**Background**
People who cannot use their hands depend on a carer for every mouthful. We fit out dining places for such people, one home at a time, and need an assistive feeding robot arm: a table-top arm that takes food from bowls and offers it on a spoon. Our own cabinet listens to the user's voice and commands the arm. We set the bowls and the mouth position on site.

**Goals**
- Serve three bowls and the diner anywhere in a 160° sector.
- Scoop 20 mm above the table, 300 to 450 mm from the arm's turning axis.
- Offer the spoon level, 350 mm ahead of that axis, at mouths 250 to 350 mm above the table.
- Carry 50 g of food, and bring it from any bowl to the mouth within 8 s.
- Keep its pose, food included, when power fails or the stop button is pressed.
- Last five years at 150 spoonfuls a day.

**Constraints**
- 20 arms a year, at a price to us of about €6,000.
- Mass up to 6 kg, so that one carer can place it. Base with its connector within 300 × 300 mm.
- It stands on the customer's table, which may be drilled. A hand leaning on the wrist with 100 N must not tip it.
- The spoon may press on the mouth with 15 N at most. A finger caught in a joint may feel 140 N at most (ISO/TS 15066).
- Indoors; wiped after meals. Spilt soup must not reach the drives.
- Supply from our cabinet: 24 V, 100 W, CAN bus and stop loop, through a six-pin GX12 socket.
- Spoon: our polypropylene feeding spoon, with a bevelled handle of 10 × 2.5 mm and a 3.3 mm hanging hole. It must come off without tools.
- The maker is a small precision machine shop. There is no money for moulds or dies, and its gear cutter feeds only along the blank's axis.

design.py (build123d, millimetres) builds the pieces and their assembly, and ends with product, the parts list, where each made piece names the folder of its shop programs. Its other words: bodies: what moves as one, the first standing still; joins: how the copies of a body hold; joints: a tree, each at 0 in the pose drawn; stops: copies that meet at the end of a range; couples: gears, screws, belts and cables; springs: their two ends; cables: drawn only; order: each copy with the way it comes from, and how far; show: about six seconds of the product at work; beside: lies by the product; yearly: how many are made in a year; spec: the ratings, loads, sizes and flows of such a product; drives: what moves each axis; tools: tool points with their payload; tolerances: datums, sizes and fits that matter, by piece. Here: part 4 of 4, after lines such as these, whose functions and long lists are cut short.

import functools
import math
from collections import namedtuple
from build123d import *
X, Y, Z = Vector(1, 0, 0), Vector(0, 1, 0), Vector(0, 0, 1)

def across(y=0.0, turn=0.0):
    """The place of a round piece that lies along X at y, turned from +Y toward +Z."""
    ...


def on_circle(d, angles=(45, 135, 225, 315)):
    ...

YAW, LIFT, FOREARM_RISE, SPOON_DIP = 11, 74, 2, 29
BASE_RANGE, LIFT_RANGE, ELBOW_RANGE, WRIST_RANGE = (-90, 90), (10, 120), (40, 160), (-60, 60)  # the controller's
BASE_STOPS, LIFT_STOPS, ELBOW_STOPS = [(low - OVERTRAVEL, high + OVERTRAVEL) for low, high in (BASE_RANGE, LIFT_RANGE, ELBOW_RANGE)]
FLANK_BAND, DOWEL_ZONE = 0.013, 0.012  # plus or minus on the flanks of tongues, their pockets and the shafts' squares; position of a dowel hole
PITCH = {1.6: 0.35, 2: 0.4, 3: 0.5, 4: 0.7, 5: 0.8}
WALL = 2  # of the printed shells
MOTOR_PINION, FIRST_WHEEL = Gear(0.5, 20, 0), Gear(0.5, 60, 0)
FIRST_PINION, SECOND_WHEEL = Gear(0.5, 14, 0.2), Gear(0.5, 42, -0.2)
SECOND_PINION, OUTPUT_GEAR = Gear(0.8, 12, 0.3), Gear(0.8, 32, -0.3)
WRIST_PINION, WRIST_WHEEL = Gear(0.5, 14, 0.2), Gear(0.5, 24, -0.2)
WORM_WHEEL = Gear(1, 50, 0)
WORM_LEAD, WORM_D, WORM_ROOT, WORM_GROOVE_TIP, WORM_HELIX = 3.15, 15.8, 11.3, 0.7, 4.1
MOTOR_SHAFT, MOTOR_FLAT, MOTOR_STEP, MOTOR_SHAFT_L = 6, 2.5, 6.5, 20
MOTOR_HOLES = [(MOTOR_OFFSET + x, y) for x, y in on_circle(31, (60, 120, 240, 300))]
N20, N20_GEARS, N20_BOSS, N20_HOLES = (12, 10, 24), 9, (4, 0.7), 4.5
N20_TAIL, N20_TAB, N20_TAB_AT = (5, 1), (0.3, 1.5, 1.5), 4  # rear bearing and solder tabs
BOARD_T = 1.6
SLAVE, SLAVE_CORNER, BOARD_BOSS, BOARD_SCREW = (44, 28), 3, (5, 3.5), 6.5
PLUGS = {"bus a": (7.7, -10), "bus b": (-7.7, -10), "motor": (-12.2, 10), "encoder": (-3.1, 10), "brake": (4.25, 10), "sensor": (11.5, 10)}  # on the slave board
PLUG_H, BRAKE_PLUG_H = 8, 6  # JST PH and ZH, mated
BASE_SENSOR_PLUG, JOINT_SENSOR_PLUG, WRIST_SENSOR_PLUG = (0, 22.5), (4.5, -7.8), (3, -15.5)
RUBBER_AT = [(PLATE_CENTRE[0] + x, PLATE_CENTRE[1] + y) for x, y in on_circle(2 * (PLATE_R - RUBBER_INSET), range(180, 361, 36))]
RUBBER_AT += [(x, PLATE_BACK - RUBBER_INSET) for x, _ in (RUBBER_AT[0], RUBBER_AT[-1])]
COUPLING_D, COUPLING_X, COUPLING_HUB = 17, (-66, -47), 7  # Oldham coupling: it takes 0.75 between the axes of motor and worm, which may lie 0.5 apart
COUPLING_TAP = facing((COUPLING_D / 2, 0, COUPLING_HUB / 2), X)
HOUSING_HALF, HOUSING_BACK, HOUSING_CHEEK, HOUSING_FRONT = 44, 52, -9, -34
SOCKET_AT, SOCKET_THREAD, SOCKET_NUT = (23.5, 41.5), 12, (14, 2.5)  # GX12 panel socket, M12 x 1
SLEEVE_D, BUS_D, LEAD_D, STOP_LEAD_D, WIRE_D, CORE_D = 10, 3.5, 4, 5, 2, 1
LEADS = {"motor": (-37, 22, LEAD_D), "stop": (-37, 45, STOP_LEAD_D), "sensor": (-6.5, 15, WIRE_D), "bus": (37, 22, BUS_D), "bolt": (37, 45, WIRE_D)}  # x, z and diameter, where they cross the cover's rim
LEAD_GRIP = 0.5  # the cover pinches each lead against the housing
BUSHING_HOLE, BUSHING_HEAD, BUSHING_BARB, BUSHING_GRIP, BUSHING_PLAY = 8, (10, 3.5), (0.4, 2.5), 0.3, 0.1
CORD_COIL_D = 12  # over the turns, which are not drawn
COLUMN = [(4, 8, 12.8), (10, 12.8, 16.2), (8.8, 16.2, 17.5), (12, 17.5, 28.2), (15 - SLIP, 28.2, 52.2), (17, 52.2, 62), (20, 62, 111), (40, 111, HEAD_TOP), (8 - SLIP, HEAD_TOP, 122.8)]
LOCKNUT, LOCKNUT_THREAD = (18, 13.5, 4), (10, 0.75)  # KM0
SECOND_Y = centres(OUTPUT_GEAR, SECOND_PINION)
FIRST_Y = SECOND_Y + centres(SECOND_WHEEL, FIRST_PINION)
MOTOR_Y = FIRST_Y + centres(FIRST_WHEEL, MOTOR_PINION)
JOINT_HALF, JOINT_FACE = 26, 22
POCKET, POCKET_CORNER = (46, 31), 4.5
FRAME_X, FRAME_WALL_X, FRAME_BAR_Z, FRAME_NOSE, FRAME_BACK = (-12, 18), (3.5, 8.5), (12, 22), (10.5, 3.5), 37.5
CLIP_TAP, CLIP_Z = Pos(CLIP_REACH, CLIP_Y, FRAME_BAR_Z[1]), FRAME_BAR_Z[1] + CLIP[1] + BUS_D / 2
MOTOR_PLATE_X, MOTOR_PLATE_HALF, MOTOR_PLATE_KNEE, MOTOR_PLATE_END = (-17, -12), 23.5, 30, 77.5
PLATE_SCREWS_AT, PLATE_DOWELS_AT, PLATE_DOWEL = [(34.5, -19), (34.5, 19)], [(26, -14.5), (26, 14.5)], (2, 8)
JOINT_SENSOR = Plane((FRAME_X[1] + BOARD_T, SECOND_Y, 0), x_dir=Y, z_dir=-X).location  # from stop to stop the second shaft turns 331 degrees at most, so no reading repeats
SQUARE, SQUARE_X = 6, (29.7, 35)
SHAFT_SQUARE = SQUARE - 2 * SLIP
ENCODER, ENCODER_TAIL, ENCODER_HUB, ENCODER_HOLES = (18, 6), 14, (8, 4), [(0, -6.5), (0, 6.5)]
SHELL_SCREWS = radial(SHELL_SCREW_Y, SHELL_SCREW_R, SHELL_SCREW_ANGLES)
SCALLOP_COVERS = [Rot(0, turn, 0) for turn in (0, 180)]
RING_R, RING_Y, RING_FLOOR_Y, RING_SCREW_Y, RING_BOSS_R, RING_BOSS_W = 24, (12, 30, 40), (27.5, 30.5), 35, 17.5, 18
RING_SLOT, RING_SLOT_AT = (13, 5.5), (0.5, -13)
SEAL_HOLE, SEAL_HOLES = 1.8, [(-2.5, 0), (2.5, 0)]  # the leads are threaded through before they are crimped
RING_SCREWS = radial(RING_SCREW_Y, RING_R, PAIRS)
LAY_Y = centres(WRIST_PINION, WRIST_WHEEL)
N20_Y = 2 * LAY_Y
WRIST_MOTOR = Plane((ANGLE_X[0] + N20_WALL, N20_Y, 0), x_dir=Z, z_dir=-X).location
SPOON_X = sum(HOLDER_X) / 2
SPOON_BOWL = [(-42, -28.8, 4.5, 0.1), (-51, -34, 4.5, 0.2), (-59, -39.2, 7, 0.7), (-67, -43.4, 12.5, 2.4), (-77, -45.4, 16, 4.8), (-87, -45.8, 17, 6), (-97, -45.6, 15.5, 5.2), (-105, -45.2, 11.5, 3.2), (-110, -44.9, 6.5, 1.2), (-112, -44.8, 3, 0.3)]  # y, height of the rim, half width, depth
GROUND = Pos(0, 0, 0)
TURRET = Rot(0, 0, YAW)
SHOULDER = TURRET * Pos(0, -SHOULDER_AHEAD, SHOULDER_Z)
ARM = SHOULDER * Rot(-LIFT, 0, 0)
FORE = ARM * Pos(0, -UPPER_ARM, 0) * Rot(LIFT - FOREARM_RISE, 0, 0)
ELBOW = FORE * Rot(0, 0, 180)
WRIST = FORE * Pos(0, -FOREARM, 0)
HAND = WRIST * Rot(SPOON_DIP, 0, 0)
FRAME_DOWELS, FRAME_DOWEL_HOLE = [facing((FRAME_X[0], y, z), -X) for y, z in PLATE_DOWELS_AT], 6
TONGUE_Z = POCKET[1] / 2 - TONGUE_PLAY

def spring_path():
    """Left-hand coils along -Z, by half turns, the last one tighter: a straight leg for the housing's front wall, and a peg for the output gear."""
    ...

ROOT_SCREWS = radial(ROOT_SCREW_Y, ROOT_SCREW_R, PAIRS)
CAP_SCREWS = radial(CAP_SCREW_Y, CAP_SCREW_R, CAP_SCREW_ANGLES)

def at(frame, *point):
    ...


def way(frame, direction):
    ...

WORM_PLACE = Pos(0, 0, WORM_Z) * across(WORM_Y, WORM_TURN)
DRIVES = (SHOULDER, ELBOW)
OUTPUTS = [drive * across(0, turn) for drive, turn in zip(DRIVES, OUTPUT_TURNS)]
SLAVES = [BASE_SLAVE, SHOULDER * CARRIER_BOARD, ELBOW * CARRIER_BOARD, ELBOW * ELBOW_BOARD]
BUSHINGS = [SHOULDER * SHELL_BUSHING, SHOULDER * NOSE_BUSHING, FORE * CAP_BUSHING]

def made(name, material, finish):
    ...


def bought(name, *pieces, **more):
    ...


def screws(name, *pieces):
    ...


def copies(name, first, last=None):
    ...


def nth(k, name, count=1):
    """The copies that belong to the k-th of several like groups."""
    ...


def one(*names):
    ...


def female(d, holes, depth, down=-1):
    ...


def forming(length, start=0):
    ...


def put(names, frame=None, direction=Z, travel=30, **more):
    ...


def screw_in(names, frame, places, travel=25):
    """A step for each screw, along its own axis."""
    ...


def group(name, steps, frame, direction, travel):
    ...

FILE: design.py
def hinge(name, on, moves, frame, direction, **more):
    return {"name": name, "type": "hinge", "on": on, "moves": moves, "at": at(frame, 0, 0, 0), "axis": way(frame, direction), **more}


def stage(follows, drive, driver, follower, between):
    return {"follows": follows, "drive": drive, "ratio": -driver.teeth / follower.teeth, "between": between}


def bearing(name, k):
    return [f"{name} bearing inner-{k}", f"{name} bearing outer-{k}"]


ALUMINIUM, STEEL, STAINLESS, BRASS = "aluminium 6061-T6", "alloy steel 42CrMo4", "stainless steel 303", "brass C360"
BASE_GEARMOTOR = "DC gear motor 37 mm 24 V 10 W 250 rpm 0.12 N m with Hall encoder"
JOINT_GEARMOTOR = "DC gear motor 37 mm 24 V 10 W 120 rpm 0.25 N m"
SHOULDER_GEARMOTOR = "DC gear motor 37 mm 24 V 10 W 165 rpm 0.18 N m, 36:1, with power-off brake 8 mN m 1 W"
FRICTION_BRAKE = "sealed adjustable friction brake 15 mm, 0.05 to 0.35 N m, 4 mm D-bore"
OLDHAM = "Oldham coupling 17 x 19, bores 6 and 6, 0.7 N m"
WRIST_GEARMOTOR = "DC gear motor N20 12 V 1 W 30 rpm 0.12 N m"
KIT_ENCODER, ANGLE_SENSOR = "magnetic kit encoder 18 mm 12 bit 3.3 V, 6 mm D-bore", "rotary position sensor SV01 10 k, 4 mm D-hole"
STOP_SWITCH = "latching cord switch 30 V 1 A, stop button"

PIECES = {}
for piece in ("Motor pad", "Motor bracket", "Base housing", "Bottom cover", "Worm cap", "Shoulder housing", "Elbow housing",
              "Gear frame", "Motor plate", "Bearing cap", "Arm link", "Wrist bracket", "Upper gear case", "Lower gear case"):
    PIECES |= made(piece, ALUMINIUM, "aluminium")
for piece in ("Worm shaft", "Motor pinion", "First shaft", "Second wheel", "Second shaft", "Output gear", "Output shaft", "Joint stop pin"):
    PIECES |= made(piece, STEEL, "blackened steel")
for piece in ("Column", "Upper spacer", "Lower spacer", "Shaft sleeve", "Wrist pinion", "Wrist layshaft", "Wrist shaft"):
    PIECES |= made(piece, STAINLESS, "stainless steel")
for piece in ("First wheel", "Wrist wheel", "Clutch wheel"):
    PIECES |= made(piece, BRASS, "brass")
for piece in ("Shoulder shell", "Shoulder nose", "Left side cover", "Right side cover", "Forearm shell", "Elbow cap", "Wrist ring"):
    PIECES |= made(piece, "PA12", "white paint")
for piece in ("Connector cover", "Encoder bracket", "Board carrier", "Magnet holder", "Scallop cover"):
    PIECES |= made(piece, "PA12", "light grey plastic")
for piece in ("Slave board", "Base sensor board", "Joint sensor board"):
    PIECES |= made(piece, "FR4", "green plastic")
PIECES |= made("Wrist sensor board", "FR4", "white plastic") | made("Worm wheel", "phosphor bronze", "bronze")
PIECES |= made("Balance spring", "spring steel", "steel") | made("Spoon holder", "PA12", "#8fdc32 plastic")
PIECES |= made("Base plate", "mild steel S235", "zinc steel") | made("Lead seal", "silicone", "white rubber")
PIECES["Column"]["threads"] = [{"male": True, "d": LOCKNUT_THREAD[0], "pitch": LOCKNUT_THREAD[1], "from": [0, 0, COLUMN[1][1]], "to": [0, 0, COLUMN[1][2]]}]
PIECES |= {
    **bought(BASE_GEARMOTOR, "Base gearhead", finish="#a08c50 brass", grams=90, threads=female(3, MOTOR_HOLES, 6)),
    **bought(BASE_GEARMOTOR, "Base motor", finish="zinc steel", grams=75),
    **bought(BASE_GEARMOTOR, "Base motor terminal", finish="white plastic", grams=2),
    **bought(BASE_GEARMOTOR, "Base motor shaft", finish="steel", grams=6),
    **bought(SHOULDER_GEARMOTOR, "Shoulder gearhead", finish="#a08c50 brass", grams=90, threads=female(3, MOTOR_HOLES, 6)),
    **bought(SHOULDER_GEARMOTOR, "Shoulder motor", finish="zinc steel", grams=65),
    **bought(SHOULDER_GEARMOTOR, "Shoulder brake", finish="blackened steel", grams=11),
    **bought(SHOULDER_GEARMOTOR, "Shoulder motor shaft", finish="steel", grams=6),
    **bought(JOINT_GEARMOTOR, "Joint gearhead", finish="#a08c50 brass", grams=90, threads=female(3, MOTOR_HOLES, 6)),
    **bought(JOINT_GEARMOTOR, "Joint motor", finish="zinc steel", grams=65),
    **bought(JOINT_GEARMOTOR, "Joint motor shaft", finish="steel", grams=6),
    **bought(WRIST_GEARMOTOR, "Wrist motor", finish="brass", grams=9.5, threads=female(1.6, [(-N20_HOLES, 0), (N20_HOLES, 0)], 2.5)),
    **bought(WRIST_GEARMOTOR, "Wrist motor shaft", finish="steel", grams=0.8),
    **bought(FRICTION_BRAKE, "Elbow brake", finish="zinc steel", grams=8),
    **bought(FRICTION_BRAKE, "Elbow brake hub", finish="steel", grams=1.7),
    **bought(OLDHAM, "Coupling", finish="aluminium", grams=3.8, threads=[{"male": False, "d": 4, "pitch": PITCH[4], "from": at(COUPLING_TAP, 0, 0, 0), "to": [MOTOR_SHAFT / 2, 0, COUPLING_HUB / 2]}]),
    **bought(OLDHAM, "Coupling disc", finish="white plastic", material="acetal (POM)", grams=1),
    **bought(KIT_ENCODER, "Encoder", finish="black plastic", grams=4, threads=female(2, ENCODER_HOLES, 4.5, 1)),
    **bought(KIT_ENCODER, "Encoder hub", finish="steel", grams=0.7),
    **bought(ANGLE_SENSOR, "Angle sensor", finish="black plastic", grams=0.3),
    **bought(ANGLE_SENSOR, "Sensor rotor", finish="white plastic", grams=0.05),
    **bought(STOP_SWITCH, "Stop button", finish="black plastic", grams=5),
    **bought(STOP_SWITCH, "Stop knob", finish="red plastic", grams=0.3),
    **bought("sealed microswitch 19.8 x 10 x 6.4 with hinge lever and lead, 30 V 1 A", "Bolt switch", finish="black plastic", grams=2),
    **bought("GX12 panel socket, 6 pins, 5 A", "Socket", finish="chrome", grams=7, threads=[{"male": True, "d": SOCKET_THREAD, "pitch": 1, "from": [0, 0, 0], "to": [0, 0, -7]}]),
    **bought("panel nut M12 x 1, 14 across flats", "Socket nut", finish="chrome", grams=1.2, threads=[{"male": False, "d": SOCKET_THREAD, "pitch": 1, "from": [0, 0, 0], "to": [0, 0, -SOCKET_NUT[1]]}]),
    **bought("slotted spring pin ISO 8752 1.5 x 20, stainless", "Holder pin", finish="stainless steel", grams=0.18),
    **bought("split strain-relief bushing for a 3.5 mm cable, 8 mm hole, 2 mm wall", "Cable bushing", finish="black plastic", material="PA6", grams=0.4),
    **bought("P-clip for a 3.5 mm cable, M3", "Cable clip", finish="white plastic", material="PA6", grams=0.3),
    **bought("bearing shim 13 x 16 x 0.3", "Worm shim", finish="steel", grams=0.16),
    **bought("shim ring DIN 988 20 x 28 x 0.3", "Column shim", finish="steel", grams=0.7),
    **bought("feeding spoon, food-grade polypropylene", "Spoon", finish="white plastic", material="PP", grams=5),
    **bought("BEARING 6003", "Upper bearing inner", "Upper bearing outer"),
    **bought("BEARING 6001", "Lower bearing inner", "Lower bearing outer"),
    **bought("BEARING 688", "Worm bearing inner", "Worm bearing outer", "Joint bearing inner", "Joint bearing outer"),
    **bought("ball bearing 694ZZ 4 x 11 x 4", "Second bearing inner", "Wheel bearing inner", finish="steel", grams=0.5),
    **bought("ball bearing 694ZZ 4 x 11 x 4", "Second bearing outer", "Wheel bearing outer", finish="steel", grams=1.2),
    **bought("BEARING 684", "First bearing inner", "First bearing outer"),
    **bought("flanged ball bearing MF74ZZ 4 x 7 x 2.5", "Wrist bearing inner", finish="steel", grams=0.12),
    **bought("flanged ball bearing MF74ZZ 4 x 7 x 2.5", "Wrist bearing outer", finish="steel", grams=0.3),
    **bought("bearing locknut KM0 M10 x 0.75", "Locknut", finish="steel", grams=4, threads=[{"male": False, "d": LOCKNUT_THREAD[0], "pitch": LOCKNUT_THREAD[1], "from": [0, 0, 0], "to": [0, 0, LOCKNUT[2]]}]),
    **bought("parallel key DIN 6885 A 5 x 5 x 10", "Wheel key", finish="steel", grams=1.8),
    **bought("parallel key DIN 6885 A 3 x 3 x 8", "Output key", finish="steel", grams=0.5),
    **bought("ISO2338 3x6", "Head dowel"),
    **bought("ISO2338 2x8", "Plate dowel"),
    **bought("ISO2338 2x6", "Case dowel"),
    **bought("ISO2338 4x12", "Base stop pin"),
    **bought("FOOT 12x1", "Rubber foot"),
    **bought("neodymium disc 6 x 2.5, magnetised across its diameter", "Sensor magnet", finish="nickel", grams=0.5),
    **bought("tolerance ring 6 x 7 x 3, slip torque 0.5 N m", "Tolerance ring", finish="steel", grams=0.1),
    **screws("ISO10642 M4x16", "Bracket screw"),
    **screws("ISO4762 M4x8", "Foot screw"),
    **screws("ISO10642 M3x10", "Bottom cover screw", "Plate screw", "Link screw"),
    **screws("ISO10642 M3x8", "Joint motor screw"),
    **screws("ISO10642 M2x12", "Leg screw", "Case screw"),
    **screws("ISO10642 M2x8", "Shell screw", "Side screw"),
    **screws("ISO10642 M2x6", "Worm cap screw", "Bearing cap screw", "Root screw", "Elbow cap screw"),
    **screws("ISO10642 M2x5", "Encoder screw"),
    **screws("ISO4762 M3x20", "Frame screw"),
    **screws("ISO4762 M3x25", "Connector screw"),
    **screws("ISO4762 M3x8", "Base motor screw", "Head screw"),
    **screws("ISO4762 M3x6", "Clip screw"),
    **screws("ISO4762 M2x6", "Floor screw", "Nose screw", "Brake screw", "Scallop cover screw"),
    **screws("ISO4762 M2x10", "Bolt switch screw"),
    **screws("ISO4762 M2x5", "Elbow board screw", "Joint sensor screw"),
    **screws("ISO4762 M2x4", "Sensor screw"),
    **bought("countersunk screw ISO 7046 M1.6 x 3", "Wrist motor screw", finish="stainless steel", grams=0.06, threads=[{"male": True, "d": 1.6, "pitch": PITCH[1.6], "from": [0, 0, -1], "to": [0, 0, -3]}]),
    **screws("ISO4026 M4x5", "Coupling screw"),
    **bought("thread-forming screw for plastics 2.2 x 6.5, pan head", "Board screw", finish="zinc steel", grams=0.25, threads=forming(BOARD_SCREW)),
    **bought("thread-forming screw for plastics 2.2 x 8, pan head", "Side cover screw", finish="zinc steel", grams=0.3, threads=forming(8)),
    **bought("thread-forming screw for plastics 2.2 x 10, pan head", "Carrier screw", finish="zinc steel", grams=0.4, threads=forming(10)),
    **bought("thread-forming screw for plastics 2.2 x 6.5, countersunk", "Ring screw", finish="zinc steel", grams=0.2, threads=forming(6.5, 1.4)),
}


GEARMOTORS = [one("Shoulder motor shaft", "Shoulder gearhead", "Shoulder motor", "Shoulder brake"), one("Joint motor shaft", "Joint gearhead", "Joint motor")]  # the shaft first


def drive_case(k):
    """What stands still in the shoulder's (0) or the elbow's (1) drive."""
    counts = {"Bearing cap": 2, "Joint bearing outer": 2, "Bearing cap screw": 8, "Gear frame": 1, "Frame screw": 4, "Motor plate": 1, "Plate dowel": 2, "Plate screw": 2, "Second bearing outer": 2, "First bearing outer": 1,
              "Joint sensor board": 1, "Joint sensor screw": 2, "Joint motor screw": 4, "Encoder bracket": 1, "Encoder": 1, "Encoder screw": 2, "Leg screw": 2, "Board carrier": 1, "Carrier screw": 2,
              "Cable clip": 1, "Clip screw": 1, "Wheel bearing outer": 1, "Joint stop pin": 2}
    return [copy for name, count in counts.items() for copy in nth(k, name, count)] + nth(k + 1, "Slave board") + nth(k + 1, "Board screw", 4) + GEARMOTORS[k][1:]


BODIES = {
    "stand": one("Base plate"),
    "worm": one("Worm shaft", "Coupling disc", "Base motor shaft") + copies("Coupling", 1, 2) + copies("Coupling screw", 1, 2) + copies("Worm bearing inner", 1, 2),
    "turret": one("Column", "Upper bearing inner", "Upper spacer", "Wheel key", "Worm wheel", "Base stop pin", "Lower spacer", "Lower bearing inner", "Locknut", "Sensor rotor", "Head dowel", "Shoulder housing", "Balance spring",
                  "Shoulder nose", "Shoulder shell", "Left side cover", "Right side cover")
    + copies("Head screw", 1, 4) + copies("Nose screw", 1, 2) + copies("Shell screw", 1, 2) + copies("Side cover screw", 1, 2) + copies("Cable bushing", 1, 2) + drive_case(0),
    "upper arm": [copy for name in ("Arm link", "Output shaft", "Output key", "Output gear", "Shaft sleeve") for copy in copies(name, 1, 2)] + copies("Link screw", 1, 4) + copies("Joint bearing inner", 1, 4),
    "forearm": one("Elbow housing", "Forearm shell", "Elbow cap", "Wrist ring", "Wrist bracket", "Upper gear case", "Lower gear case", "Case screw", "Wrist motor", "Wrist sensor board") + drive_case(1)
    + one("Elbow brake", "Lead seal") + ["Cable bushing-3"] + copies("Brake screw", 1, 2) + copies("Scallop cover", 1, 2) + copies("Scallop cover screw", 1, 4)
    + ["Slave board-4", "Angle sensor-2"] + copies("Elbow board screw", 1, 4) + copies("Root screw", 1, 4) + copies("Elbow cap screw", 1, 2) + copies("Ring screw", 1, 4) + copies("Case dowel", 1, 2) + copies("Side screw", 1, 2)
    + copies("Floor screw", 1, 8) + copies("Wrist motor screw", 1, 2) + copies("Wrist bearing outer", 1, 4) + copies("Sensor screw", 3, 4),
    "hand": one("Wrist shaft", "Tolerance ring", "Clutch wheel", "Spoon holder", "Holder pin", "Spoon") + ["Sensor rotor-2"] + copies("Wrist bearing inner", 1, 2),
    "wrist layshaft": one("Wrist layshaft", "Wrist wheel") + copies("Wrist bearing inner", 3, 4),
    "wrist pinion": one("Wrist pinion", "Wrist motor shaft"),
}
# The locknut, and every screw that goes into metal, is set with medium thread-locker, which is no join of its own here
JOINS = [
    ["Upper bearing inner-1", "Column-1", "press"], ["Upper bearing outer-1", "Base housing-1", "press"],
    ["Lower bearing inner-1", "Column-1", "press"], ["Lower bearing outer-1", "Bottom cover-1", "press"],
    ["Wheel key-1", "Column-1", "press"], ["Head dowel-1", "Column-1", "press"], ["Base stop pin-1", "Worm wheel-1", "glue"],
    *[[foot, "Base plate-1", "glue"] for foot in copies("Rubber foot", 1, len(RUBBER_AT))],
    ["Angle sensor-1", "Base sensor board-1", "solder"], ["Angle sensor-2", "Wrist sensor board-1", "solder"],
    ["Wrist pinion-1", "Wrist motor shaft-1", "glue"], ["Wrist wheel-1", "Wrist layshaft-1", "press"],  # the brass wheel sits on a knurl
    ["Tolerance ring-1", "Wrist shaft-1", "press"], ["Clutch wheel-1", "Tolerance ring-1", "press"],
    *[[dowel, "Wrist bracket-1", "press"] for dowel in copies("Case dowel", 1, 2)],
    ["Spoon-1", "Spoon holder-1", "snap"], ["Holder pin-1", "Wrist shaft-1", "press"], ["Holder pin-1", "Spoon holder-1", "press"],
    *[[bushing, shell, "snap"] for bushing, shell in zip(copies("Cable bushing", 1, 3), one("Shoulder shell", "Shoulder nose", "Elbow cap"))],
    ["Elbow brake hub-1", "First shaft-2", "glue"], ["Lead seal-1", "Wrist ring-1", "press"],
    *[[f"Worm bearing inner-{k}", "Worm shaft-1", "press"] for k in (1, 2)],
    *[[f"Worm bearing outer-{k}", f"Worm cap-{k}", "glue"] for k in (1, 2)],  # the caps slide on, so that no press goes through the balls
    *[[f"Wrist bearing inner-{k}", "Wrist shaft-1" if k < 3 else "Wrist layshaft-1", "press"] for k in (1, 2, 3, 4)],
]
ELBOW_ANGLE = 180 - LIFT + FOREARM_RISE
JOINTS = [
    hinge("base", "stand", "turret", TURRET, Z, range=[a - YAW for a in BASE_STOPS]),
    hinge("shoulder", "turret", "upper arm", SHOULDER, X, range=[LIFT - a for a in LIFT_STOPS[::-1]]),
    hinge("elbow", "upper arm", "forearm", FORE, X, range=[ELBOW_ANGLE - a for a in ELBOW_STOPS[::-1]]),
    hinge("wrist", "forearm", "hand", WRIST, X, range=[a - SPOON_DIP for a in WRIST_RANGE]),
    hinge("worm", "stand", "worm", WORM_PLACE, Z),
    hinge("wrist layshaft", "forearm", "wrist layshaft", WRIST * Pos(0, LAY_Y, 0), X),
    hinge("wrist pinion", "forearm", "wrist pinion", WRIST * Pos(0, N20_Y, 0), X),
]
STOPS = [{"joint": joint["name"], "at": end, "between": pair} for joint, pair in zip(JOINTS, (one("Base stop pin", "Bottom cover"), one("Arm link", "Joint stop pin"), ["Joint stop pin-4", "Arm link-1"])) for end in joint["range"]]
COUPLES = [
    {"follows": "worm", "drive": "base", "ratio": WORM_WHEEL.teeth, "between": ["Worm shaft-1", "Worm wheel-1"]},
    stage("wrist layshaft", "wrist", WRIST_WHEEL, WRIST_PINION, ["Wrist layshaft-1", "Clutch wheel-1"]),
    stage("wrist pinion", "wrist layshaft", WRIST_WHEEL, WRIST_PINION, ["Wrist pinion-1", "Wrist wheel-1"]),
]
for k, (joint, body, frame) in enumerate((("shoulder", "turret", SHOULDER), ("elbow", "forearm", ELBOW))):
    n = k + 1
    inner, outer = [nth(k, f"Second bearing {ring}", 2) + nth(k, f"Wheel bearing {ring}") + nth(k, f"First bearing {ring}") for ring in ("inner", "outer")]
    second, first, pinion = f"{joint} second shaft", f"{joint} first shaft", f"{joint} pinion"
    BODIES[second] = [f"Second shaft-{n}", f"Second wheel-{n}", f"Magnet holder-{n}", f"Sensor magnet-{n}", *inner[:2]]
    BODIES[first] = [f"First shaft-{n}", f"First wheel-{n}", *inner[2:]]
    BODIES[pinion] = [f"Motor pinion-{n}", GEARMOTORS[k][0], f"Encoder hub-{n}"]
    JOINTS += [hinge(name, body, name, frame * Pos(0, y, 0), X) for name, y in ((second, SECOND_Y), (first, FIRST_Y), (pinion, MOTOR_Y))]
    COUPLES += [stage(second, joint, OUTPUT_GEAR, SECOND_PINION, [f"Second shaft-{n}", f"Output gear-{n}"]),
                stage(first, second, SECOND_WHEEL, FIRST_PINION, [f"First shaft-{n}", f"Second wheel-{n}"]),
                stage(pinion, first, FIRST_WHEEL, MOTOR_PINION, [f"Motor pinion-{n}", f"First wheel-{n}"])]
    pressed = [(f"Second wheel-{n}", f"Second shaft-{n}"), (f"First wheel-{n}", f"First shaft-{n}"), (f"Output key-{n}", f"Output shaft-{n}")]
    pressed += zip(inner, [f"Second shaft-{n}"] * 2 + [f"First shaft-{n}"] * 2)
    pressed += zip(outer, [f"Motor plate-{n}", f"Gear frame-{n}"] * 2)
    pressed += zip(nth(k, "Joint bearing outer", 2), nth(k, "Bearing cap", 2))
    pressed += [(ring, f"Output shaft-{n}") for ring in nth(k, "Joint bearing inner", 2)] + [(dowel, f"Gear frame-{n}") for dowel in nth(k, "Plate dowel", 2)]
    bonded = [(f"Motor pinion-{n}", GEARMOTORS[k][0]), (f"Magnet holder-{n}", f"Second shaft-{n}"), (f"Sensor magnet-{n}", f"Magnet holder-{n}")]
    bonded += zip(nth(k, "Joint stop pin", 2), nth(k, "Bearing cap", 2))
    JOINS += [[a, b, "press"] for a, b in pressed] + [[a, b, "glue"] for a, b in bonded]
BODIES["elbow first shaft"] += one("Elbow brake hub")
next(joint for joint in JOINTS if joint["name"] == "elbow first shaft")["holds_by"] = one("Elbow brake hub", "Elbow brake")


def board_steps(k):
    return [put([f"Slave board-{k + 1}"], SLAVES[k], Z, 10), put(nth(k, "Board screw", 4), SLAVES[k], Z, 10)]


def drive_steps(k, name):
    """Shaft, bearings, gear train, motor, encoder and board go into the shoulder's (0) or the elbow's (1) housing."""
    frame, n = DRIVES[k], k + 1
    steps = group(f"{name} gear", [put([f"Output gear-{n}"]), *[put(one("Balance spring"), frame, X)] * (k == 0)], frame, Y, 45)
    steps += group(f"{name} shaft", [put([f"Output shaft-{n}"]), put([f"Output key-{n}"], OUTPUTS[k], X, 10)], frame, X, 70)
    steps += [put([f"Shaft sleeve-{n}"], frame, -X, 35)]
    for side, direction in enumerate((-X, X)):
        m = 2 * k + side
        steps += group(f"bearing cap {m + 1}", [put(nth(m, "Bearing cap")), put(bearing("Joint", m + 1), frame, -direction, 10), put(nth(m, "Joint stop pin"), frame, direction, 10)], frame, direction, 15)
        steps += [put(nth(m, "Bearing cap screw", 4), frame, direction, 15)]
    steps += group(f"{name} gear train", [
        put([f"Gear frame-{n}"]), put(nth(k, "Plate dowel", 2), frame, -X, 10),
        put(bearing("Second", 2 * n), frame, -X, 25), put(bearing("First", n), frame, -X, 25),
        put([f"First shaft-{n}"], frame, -X, 40),
        *group(f"{name} second shaft", [put([f"Second shaft-{n}"]), put([f"Second wheel-{n}"], frame, -X, 15)], frame, -X, 35),
        *group(f"{name} motor plate", [put([f"Motor plate-{n}"]), put(bearing("Second", 2 * n - 1), frame, X, 10), put(bearing("Wheel", n), frame, X, 10)], frame, -X, 15),
        put(nth(k, "Plate screw", 2), frame, -X, 15), put([f"First wheel-{n}"], frame, -X, 10),
        *[put(one("Elbow brake", "Elbow brake hub"), frame, X, 15), put(copies("Brake screw", 1, 2), frame, X, 20)] * (k == 1),
        put([f"Magnet holder-{n}"], frame, X, 15), put([f"Sensor magnet-{n}"], frame, X, 10), put([f"Joint sensor board-{n}"], frame, X, 15),
        put(nth(k, "Joint sensor screw", 2), frame, X, 20)], frame, Y, 30)
    steps += [put(nth(k, "Frame screw", 4), frame, Y, 65),
              put(GEARMOTORS[k], frame, X, 65), put(nth(k, "Joint motor screw", 4), frame, -X, 20),
              put([f"Motor pinion-{n}"], frame, -X, 20)]
    steps += group(f"{name} encoder", [put([f"Encoder bracket-{n}"]), put([f"Encoder-{n}", f"Encoder hub-{n}"], frame, -X, 10), put(nth(k, "Encoder screw", 2), frame, X, 15)], frame, -X, 20)
    steps += [put(nth(k, "Leg screw", 2), frame, -X, 20)]
    steps += group(f"{name} carrier", [put([f"Board carrier-{n}"]), *board_steps(k + 1)], frame, Y, 20)
    return steps + [put(nth(k, "Carrier screw", 2), frame, -X, 20), put(nth(k, "Cable clip"), frame, Z, 15), put(nth(k, "Clip screw"), frame, Z, 15)]


WORM_GEARBOX = [
    put(one("Base housing")), put(bearing("Upper", 1), GROUND, -Z, 60), put(one("Column"), GROUND, Z, 65), put(one("Upper spacer"), GROUND, -Z, 50),
    {"put": one("Wheel key"), "path": [way(TURRET, X * 4), way(TURRET, Z * -40)]},
    *group("worm wheel", [put(one("Worm wheel")), put(one("Base stop pin"), GROUND, -Z, 10)], GROUND, -Z, 40), put(one("Lower spacer"), GROUND, -Z, 25),
    *group("bottom cover", [put(one("Bottom cover")), put(one("Column shim"), GROUND, Z, 12), put(bearing("Lower", 1), GROUND, Z, 12)], GROUND, -Z, 25),
    put(copies("Bottom cover screw", 1, 4), GROUND, -Z, 15), put(one("Locknut"), GROUND, -Z, 15),
    *group("base sensor", [put(one("Base sensor board")), put(one("Angle sensor", "Sensor rotor"), GROUND, -Z, 5)], GROUND, -Z, 10),
    put(copies("Sensor screw", 1, 2), GROUND, -Z, 10),
    put(one("Worm shaft"), GROUND, -X, 100, lead=WORM_LEAD, at=at(WORM_PLACE, 0, 0, 0)),
    *[step for k, side in enumerate((-X, X)) for step in (
        put(bearing("Worm", k + 1), GROUND, side, 35),
        *group(f"worm cap {k + 1}", [put(nth(k, "Worm cap")), put(nth(k, "Worm shim"), GROUND, -side, 10)], GROUND, side, 35), put(nth(k, "Worm cap screw", 4), GROUND, side, 20))],
    *group("connector cover", [put(one("Connector cover")), put(one("Socket"), GROUND, Y, 15), put(one("Socket nut"), GROUND, -Y, 10), *board_steps(0)], GROUND, Y, 35),
    put(copies("Connector screw", 1, 2), GROUND, Y, 20),
    put(one("Bolt switch"), GROUND, X, 15), put(copies("Bolt switch screw", 1, 2), GROUND, X, 15),
]
WRIST_GEARBOX = [
    put(one("Wrist bracket")), put(copies("Case dowel", 1, 2), WRIST, X, 10),
    put(one("Wrist motor", "Wrist motor shaft"), WRIST, X, 35), put(copies("Wrist motor screw", 1, 2), WRIST, -X, 15), put(one("Wrist pinion"), WRIST, -X, 10),
    *group("wrist gear case", [
        put(one("Lower gear case")),
        *group("wrist gear train", [
            put(one("Wrist shaft")), put(one("Tolerance ring"), WRIST, -X, 30), put(one("Clutch wheel"), WRIST, -X, 30),
            *group("wrist layshaft", [put(one("Wrist layshaft")), put(one("Wrist wheel"), WRIST, X, 10)], WRIST, X, 25),
            *[put(bearing("Wrist", k + 1), WRIST, X if k % 2 else -X, 30) for k in range(4)]], WRIST, Z, 15),
        put(one("Upper gear case"), WRIST, Z, 15), put(one("Case screw"), WRIST, Z, 20)], WRIST, -X, 20),
    put(copies("Side screw", 1, 2), WRIST, X, 15),
    *group("wrist sensor", [put(one("Wrist sensor board")), put(["Angle sensor-2", "Sensor rotor-2"], WRIST, X, 5)], WRIST, X, 30),
    put(copies("Sensor screw", 3, 4), WRIST, X, 30),
]
ORDER = [
    put(one("Base plate")), put(copies("Rubber foot", 1, len(RUBBER_AT)), GROUND, -Z, 5), put(one("Motor pad"), GROUND), put(one("Motor bracket"), GROUND), put(copies("Bracket screw", 1, 4), GROUND, Z, 65),
    put(one("Base gearhead", "Base motor", "Base motor terminal", "Base motor shaft"), GROUND, -X, 70), put(copies("Base motor screw", 1, 4), GROUND, X, 25), put(copies("Coupling", 1, 2) + one("Coupling disc"), GROUND, X, 20),
    *group("worm gearbox", WORM_GEARBOX, GROUND, X, 150), put(copies("Coupling screw", 1, 2), WORM_PLACE, X, 12), put(copies("Foot screw", 1, 4), GROUND, Z, 70),
    put(one("Head dowel"), GROUND, Z, 10), put(one("Shoulder housing"), GROUND, Z, 15), put(copies("Head screw", 1, 4), GROUND, Z, 60),
    *drive_steps(0, "shoulder"),
    put(one("Shoulder shell"), SHOULDER, Y, 110), *screw_in(copies("Shell screw", 1, 2), SHOULDER, SHELL_SCREWS, 15), put(one("Cable bushing"), BUSHINGS[0], Z, 10),
    put(one("Shoulder nose"), SHOULDER, -Y, 20), put(copies("Nose screw", 1, 2), SHOULDER, -Y, 35), put(["Cable bushing-2"], BUSHINGS[1], Z, 10),
    put(one("Left side cover"), SHOULDER, -X, 20), put(one("Side cover screw"), SHOULDER, -X), put(one("Right side cover"), SHOULDER, X, 20), put(["Side cover screw-2"], SHOULDER, X),
    put(one("Arm link"), ARM, -X, 20), put(one("Link screw"), ARM, -X, 15),
    *group("elbow", [put(one("Elbow housing")), *drive_steps(1, "elbow"), put(["Slave board-4"], SLAVES[3], Z, 10), put(copies("Elbow board screw", 1, 4), SLAVES[3], Z, 10),
                     *[put(nth(k, "Scallop cover"), ELBOW * place, X, 15) for k, place in enumerate(SCALLOP_COVERS)], put(copies("Scallop cover screw", 1, 4), ELBOW, Y, 70)], ARM, X, 30),
    put(["Link screw-2"], ARM, -X, 15), put(["Arm link-2"], ARM, X, 20), put(copies("Link screw", 3, 4), ARM, X, 15),
    # The wrist's leads are plugged in while the shell stands 130 ahead of its place
    *group("forearm", [
        put(one("Forearm shell")),
        *group("wrist", [put(one("Wrist ring")), *group("wrist gearbox", WRIST_GEARBOX, WRIST, -Y, 25), put(copies("Floor screw", 1, 8), WRIST, Y, 25), put(one("Lead seal"), WRIST, Y, 15)], WRIST, -Y, 20),
        *screw_in(copies("Ring screw", 1, 4), WRIST, RING_SCREWS, 12)], FORE, -Y, 130),
    *screw_in(copies("Root screw", 1, 4), FORE, ROOT_SCREWS, 12),
    put(one("Elbow cap"), FORE, Y, 30), *screw_in(copies("Elbow cap screw", 1, 2), FORE, CAP_SCREWS, 12), put(["Cable bushing-3"], BUSHINGS[2], Z, 10),
    put(one("Spoon holder"), HAND, -X, 20), put(one("Holder pin"), HAND, Y, 25), put(one("Spoon"), HAND, -Y, 40),
    put(one("Stop button", "Stop knob"), GROUND),
]


def corners_of(runs):
    """A run is (body, frame, corners ...)."""
    return [(body, (frame * Pos(point)).position) for body, frame, *points in runs for point in points]


def laid(d, finish, stops):
    """A cable from corner to corner, each bend as wide as its legs allow."""
    bodies, corners = zip(*stops)
    legs = [b - a for a, b in zip(corners, corners[1:])]
    bends = [0, *[math.tan(math.radians(come.get_angle(go) / 2)) for come, go in zip(legs, legs[1:])], 0]
    through = [(bodies[0], corners[0], legs[0])]
    for k, (come, go) in enumerate(zip(legs, legs[1:]), 1):
        if bends[k] < 0.001:
            through.append((bodies[k], corners[k], go))
            continue
        radius = min(come.length / (bends[k - 1] + bends[k]), go.length / (bends[k] + bends[k + 1]))
        start, end = corners[k] - come.normalized() * radius * bends[k], corners[k] + go.normalized() * radius * bends[k]
        arc = Edge.make_tangent_arc(start, come, end)
        through += [(bodies[k], arc @ share, arc % share) for share in (0, 0.5, 1)]
    through.append((bodies[-1], corners[-1], legs[-1]))
    through = [stop for stop, after in zip(through, through[1:]) if (after[1] - stop[1]).length > 1] + through[-1:]
    return {"d": d, "finish": finish, "through": [[body, at(GROUND, *point), way(GROUND, direction.normalized())] for body, point, direction in through]}


def cable(d, finish, *runs):
    return laid(d, finish, corners_of(runs))


def lead(d, finish, start, *runs, end=None):
    """A lead from a plug, and perhaps to one. Its jacket stops short of a plug, so that the flat row of cores takes the first two bends."""
    stops, parts = corners_of([start, *runs]) + (corners_of([end])[::-1] if end else []), []
    for _ in range(2 if end else 1):
        (body, corner), (_, ahead) = stops[2:4]
        jacket = (body, corner + (ahead - corner).normalized() * STRIPPED)
        parts.append(laid(CORE_D, finish, [*stops[:3], jacket]))
        stops = [jacket, *stops[3:]][::-1]
    return [*parts, laid(d, finish, stops)]


def coil(r, span, start, corners):
    """The corners of a cable that winds about Y, a quarter turn each, from the angle start."""
    spots = on_circle(2 * r * math.sqrt(2), range(start, start + 90 * corners, 90))
    return [(x, span[0] + (span[1] - span[0]) * k / (corners - 1), z) for k, (x, z) in enumerate(spots)]


def hanging(d, *stops):
    """The outline of the bus where it hangs free across a joint; a stop is (body, frame, point, direction)."""
    return {"d": d, "finish": BLACK, "through": [[body, at(frame, *point), way(frame, Vector(direction).normalized())] for body, frame, point, direction in stops]}


def plug(k, name, rise=4.3, height=PLUG_H):
    """A lead leaves its plug on the k-th slave board straight up, as far as its first corner."""
    return (("stand", "turret", "forearm", "forearm")[k], SLAVES[k], *[(*PLUGS[name], BOARD_T + height + z) for z in (0, rise)])


def through_bushing(k, corner):
    """The bus runs straight through the k-th bushing, from a corner so far behind its head."""
    return (("turret", "turret", "forearm")[k], BUSHINGS[k], (0, 0, -corner), (0, 0, -WALL - BUSHING_BARB[1]), BUSHING_MOUTH)


def through_seal(k, y):
    """A point on the line of the k-th hole in the wrist's seal."""
    return (RING_SLOT_AT[0] + SEAL_HOLES[k][0], y, RING_SLOT_AT[1])


def notch(name, out=0.0):
    """A point on a lead, so far outside its notch in the connector cover."""
    x, z, d = LEADS[name]
    y = HOUSING_BACK + (d - LEAD_GRIP) / 2
    return (x, y, z - out) if name == "sensor" else (x + out * math.copysign(1, x), y, z)


def joint_plug(out=0.0):
    """A point ahead of the plug on a joint's sensor board."""
    return (JOINT_SENSOR * Pos(JOINT_SENSOR_PLUG[0] + 4 + out, JOINT_SENSOR_PLUG[1], BOARD_T + 2.2)).position


BLACK, WHITE, RED, GREY = "black rubber", "white plastic", "red plastic", "grey plastic"
STRIPPED = 5  # from the cores' second corner to the jacket
BUSHING_MOUTH = (0, 0, BUSHING_HEAD[1] + 1)
N20_TABS = [(WRIST_MOTOR * Pos(side * N20_TAB_AT, 0, -N20[2] - N20_TAB[2] / 2)).position for side in (-1, 1)]
# Supply: 24 V, 100 W from the controller's cabinet, isolated and fused there at 3.15 A, by the six-pin socket (24 V, 0 V, CAN high and low, and the stop loop).
# 24 V rail, 1.75 A at the most: the bus runs from board to board, base, shoulder, elbow, wrist, on six-pin plugs with doubled supply pins (4 A).
# A suppressor on each board clamps the rail near 30 V when a joint is pushed by hand.
# 3.3 V rail, 0.1 A: a step-down converter on each board, for its controller, CAN transceiver, encoder and angle sensor.
# Each motor hangs on the DRV8251A bridge (4 A) of its own board, whose controller reads the current and stops the arm on contact.
# Two solder jumpers set the bridge's own limit: both open 0.125 A (wrist, whose 12 V motor runs at half duty), JP1 0.3 A (elbow), JP2 0.5 A (shoulder), both 0.67 A (base).
# Each axis reads its angle at switch-on from its angle sensor, whose zero is taken once at a stop (the wrist's with the bowl level).
# Base: motor and Hall encoder by the black lead, angle sensor by a lead under the housing.
# Shoulder and elbow: a lead each to motor, encoder and angle sensor. Wrist: motor lead, and the red lead to its angle sensor. No fan.
# Shoulder brake, 24 V, 42 mA: a transistor on the shoulder's board opens it by a lead of its own. It closes at rest, on a fault and without power, and holds 6.9 N m
# against the 1.26 that weight and spring leave (2.25 without the spring). The worm locks itself, and the elbow's friction brake needs no power.
# The stop button opens the stop loop, which drops the cabinet's relay and with it the 24 V rail of all four drives and of the brake.
# The bolt switch lies in the same loop, in series, and keeps it open while its table bolt is out.
CABLES = [
    # The bus. Its loop behind the base pays out as the column swivels, in a sleeve whose ends are shrunk onto the jacket; connector cover and bushing take its pull
    cable(BUS_D, GREY, plug(0, "bus b", 10.7), ("stand", GROUND, (SOCKET_AT[0], 47.2, SOCKET_AT[1]), (SOCKET_AT[0], 63, SOCKET_AT[1]))),
    *lead(BUS_D, GREY, plug(0, "bus a"), ("stand", GROUND, (12, 53.5, 23), notch("bus", 18), (55, 91, 5.5), (16, 90.5, 5.5))),
    hanging(SLEEVE_D, ("stand", GROUND, (22, 90.5, 5.5), -X), ("stand", GROUND, (-16, 86, 48), (0, -0.5, 0.85)), ("turret", SHOULDER, (-2, 60, -68), (0.15, -0.75, 0.65)), ("turret", BUSHINGS[0], BUSHING_MOUTH, -Z)),
    *lead(BUS_D, GREY, plug(1, "bus b"), ("turret", SHOULDER, (-7, 93, -20.5), (-2, 80, -27)), through_bushing(0, 18.5)),
    # From nose to elbow the bus is a coiled PUR cord with straight tails, clamped in a bushing at each end. Its 32 turns are 112 long when closed and work to 335;
    # between the stops the way is 129 to 219, so the cord is never slack or taut, and nothing slides. One fixed loop lies in the nose. The coil is drawn as its outline
    *lead(BUS_D, BLACK, plug(1, "bus a"), ("turret", SHOULDER, (-7, 93, 20.5), (-2, 80, 27), (0, 45, CLIP_Z), (0, 20, CLIP_Z), (-9, -31, 23), (-20, -34, -8), (8, -30, -18), (12, -24, 2)), through_bushing(1, 12)),
    hanging(CORD_COIL_D, ("turret", BUSHINGS[1], BUSHING_MOUTH, Z), ("upper arm", ARM, (0, -140, -6), (0, -1, 0.15)), ("forearm", BUSHINGS[2], BUSHING_MOUTH, -Z)),
    *lead(BUS_D, BLACK, plug(3, "bus b"), ("forearm", ELBOW, (1, -28.5, -12.5)), through_bushing(2, 10)),
    *lead(BUS_D, GREY, plug(3, "bus a"), ("forearm", ELBOW, (3, -29.5, 19.5), (0.5, -19, 26), (0, 15, CLIP_Z), (0, 45, CLIP_Z), (-2, 80, 26), (-7, 94, 22)), end=plug(2, "bus a")),
    # base: motor with its encoder, angle sensor, stop button, bolt switch
    *lead(WIRE_D, RED, plug(0, "motor"), ("stand", GROUND, (-21, 53.8, 33), notch("motor", -15), notch("motor", -6))),
    *lead(WIRE_D, GREY, plug(0, "encoder"), ("stand", GROUND, (-15, 54, 34), notch("motor", -16), notch("motor", -6))),
    cable(LEAD_D, BLACK, ("stand", GROUND, notch("motor", -7), notch("motor", 14), (-101, 62, 17), (-151.5, 54.5, 23), (-148, 16, 30), (-114, 13.5, 26))),
    *lead(WIRE_D, GREY, plug(0, "sensor"), ("stand", GROUND, (-3, 54, 37), notch("sensor", -12), (-6.5, 52.75, 7.5), (8, 54, 7.5), (4, 38, 7.8), (0, 25.5, 9))),
    cable(WIRE_D, GREY, ("stand", GROUND, (25, 63, 45), (25, 54.3, 47.5), notch("stop", -20), notch("stop", -6))),
    cable(STOP_LEAD_D, WHITE, ("stand", GROUND, notch("stop", -7), notch("stop", 16), (-116, 86, 9), (-181, 22, 25), (-244, -17, 20), (-266, -41, 12))),
    cable(BUS_D, BLACK, ("stand", GROUND, (-266, -41, 12), (-282, -60, 5), (-283, -130, 4.5))),
    cable(WIRE_D, GREY, ("stand", GROUND, (26.7, 63, 41.5), notch("bolt", -10), notch("bolt", -3), notch("bolt", 3), notch("bolt", 14), (50, 38, 17), (47.2, 11, 18))),
    # shoulder: motor, brake, encoder, angle sensor
    *lead(WIRE_D, RED, plug(1, "motor"), ("turret", SHOULDER, (20, 93, -8), (22, 80, -3), (33, 76, 0), (31, 70, 0))),

    *lead(WIRE_D, BLACK, plug(1, "brake", 6.3, BRAKE_PLUG_H), ("turret", SHOULDER, (20, 94, 0), (23, 79, 3), (34, 76, 4), (34, 65.5, 4))),
    *lead(WIRE_D, GREY, plug(1, "encoder"), ("turret", SHOULDER, (-14, 96.5, 0), (-21, 88, 0), (-21, 80, 0), (-28, 73, 0), (-28, 64, 0))),
    *lead(WIRE_D, GREY, plug(1, "sensor"), ("turret", SHOULDER, (20, 93, 6.5), (17, 72, 20), (17, 50, 19), joint_plug(13), joint_plug())),
    # elbow: motor, encoder, angle sensor
    *lead(WIRE_D, RED, plug(3, "motor"), ("forearm", ELBOW, (-9.5, -29, -21), (-5, -14, -27), (-2, 28, -27), (24, 44, -21), (31, 47, -7), (31, 47.5, -1))),
    *lead(WIRE_D, GREY, plug(3, "encoder"), ("forearm", ELBOW, (-15, -28, -19), (-8, -17, -25), (-7.5, 30, -25.5), (-21, 76, -24.5), (-28, 76, 0), (-28, 64, 0))),
    *lead(WIRE_D, GREY, plug(3, "sensor"), ("forearm", ELBOW, (17, -30, 0), (21.2, -15, -10), (21.2, 39.5, -10), joint_plug(13.5), joint_plug())),
    # wrist: motor, angle sensor; two loose turns of each lead let the shell come 130 forward
    cable(WIRE_D, BLACK, plug(2, "motor", 14), ("forearm", ELBOW, *coil(16, (114, 158), 0, 7)), ("forearm", WRIST, through_seal(1, 45), through_seal(1, RING_FLOOR_Y[0]), through_seal(1, 19), (14, 19, -9.5))),
    cable(CORE_D, BLACK, ("forearm", WRIST, (14, 19, -9.5), (19.8, 19, -7.5), N20_TABS[0])),
    cable(CORE_D, BLACK, ("forearm", WRIST, (14, 19, -9.5), (19.8, 22.3, -6.5), (19.8, 22.5, 2), N20_TABS[1])),
    cable(WIRE_D, RED, plug(2, "sensor", 14), ("forearm", ELBOW, *coil(16, (112, 156), 90, 7)), ("forearm", WRIST, through_seal(0, 48), through_seal(0, 19), (13, 6, -16), (13, 4, -32), (0.2, 3, -32), (0.2, 3, -18))),
]


def pose(base, lift, elbow, tilt, seconds):
    shoulder, bend = LIFT - lift, ELBOW_ANGLE - elbow
    return {"move": {"base": base - YAW, "shoulder": shoulder, "elbow": bend, "wrist": tilt - shoulder - bend}, "seconds": seconds}


def flanks(points):
    return [{"at": list(point), "place": FLANK_BAND} for point in points]


def dowel_holes(x):
    return [{"at": [x, y, z], "size": "H7", "position": DOWEL_ZONE} for y, z in PLATE_DOWELS_AT]


# Tongues and dowels keep the gears' shafts parallel; the squares are a close fit, which the links' screws draw home
TOLERANCES = {
    "Gear frame": {"features": flanks((0, JOINT_FACE - 2, side * TONGUE_Z) for side in (-1, 1)) + dowel_holes(FRAME_X[0] + FRAME_DOWEL_HOLE / 2)},
    "Motor plate": {"features": dowel_holes(sum(MOTOR_PLATE_X) / 2)},
    "Output shaft": {"features": flanks((x, y, side * sum(SQUARE_X) / 2) for side in (-1, 1) for x, y in on_circle(SHAFT_SQUARE, range(0, 360, 90)))},
    **{housing: {"features": flanks((0, JOINT_FACE - 2, side * POCKET[1] / 2) for side in (-1, 1))} for housing in ("Shoulder housing", "Elbow housing")},
}

product = {
    "name": "Assistive feeding robot arm",
    "yearly": 20,
    "pieces": PIECES,
    "bodies": BODIES,
    "joins": JOINS,
    "joints": JOINTS,
    "stops": STOPS,
    "couples": COUPLES,
    "springs": [{"copy": "Balance spring-1", "from": ["turret", at(SHOULDER * across(), *spring_path()[0] @ 0)], "to": ["upper arm", at(SHOULDER * across(), *spring_path()[-1] @ 1)]}],
    "drives": [
        {"joint": "base", "by": one("Base gearhead", "Base motor shaft"), "rated": 2, "peak": 3, "speed": 30},  # 0.12 N m x 50 x 0.35
        {"joint": "shoulder", "by": one("Shoulder gearhead", "Shoulder motor shaft"), "rated": 3.9, "peak": 4.7, "speed": 25, "brake": True},  # 0.18 N m, and 0.22 at 0.5 A, x 24 x 0.9: what the motor can give. The controller holds it to 2.0, and to 0.9 at the mouth
        # 0.18 N m at 0.3 A x 24 x 0.9, less the friction brake. With the forearm's weight that is 110 N on a finger between link and shell; ISO/TS 15066 allows 140
        {"joint": "elbow", "by": one("Joint gearhead", "Joint motor shaft"), "rated": 2, "peak": 2.1, "speed": 30},
        {"joint": "wrist", "by": one("Wrist motor", "Wrist motor shaft"), "rated": 0.3, "peak": 0.45, "speed": 60},  # 0.12 N m x 2.94 x 0.9
    ],
    "tools": [{"on": "Spoon-1", "at": at(WRIST, SPOON_X, SPOON_BOWL[5][0], SPOON_BOWL[5][1] - SPOON_BOWL[5][3]), "payload_kg": 0.05}],
    "cables": CABLES,
    "order": ORDER,
    "tolerances": TOLERANCES,
    "beside": one("Stop button", "Stop knob"),
    "show": [pose(-15, 55, 85, 10, 1), pose(-15, 42, 96, 35, 0.6), pose(-15, 34, 103, 0, 0.7), pose(-15, 60, 105, 0, 1.2), pose(40, 70, 118, 0, 2), pose(45, 52, 148, 0, 1.2), pose(YAW, LIFT, ELBOW_ANGLE, 0, 1.5)],
    "spec": {"grams": 4500, "volts": 24, "watts": 100},
}
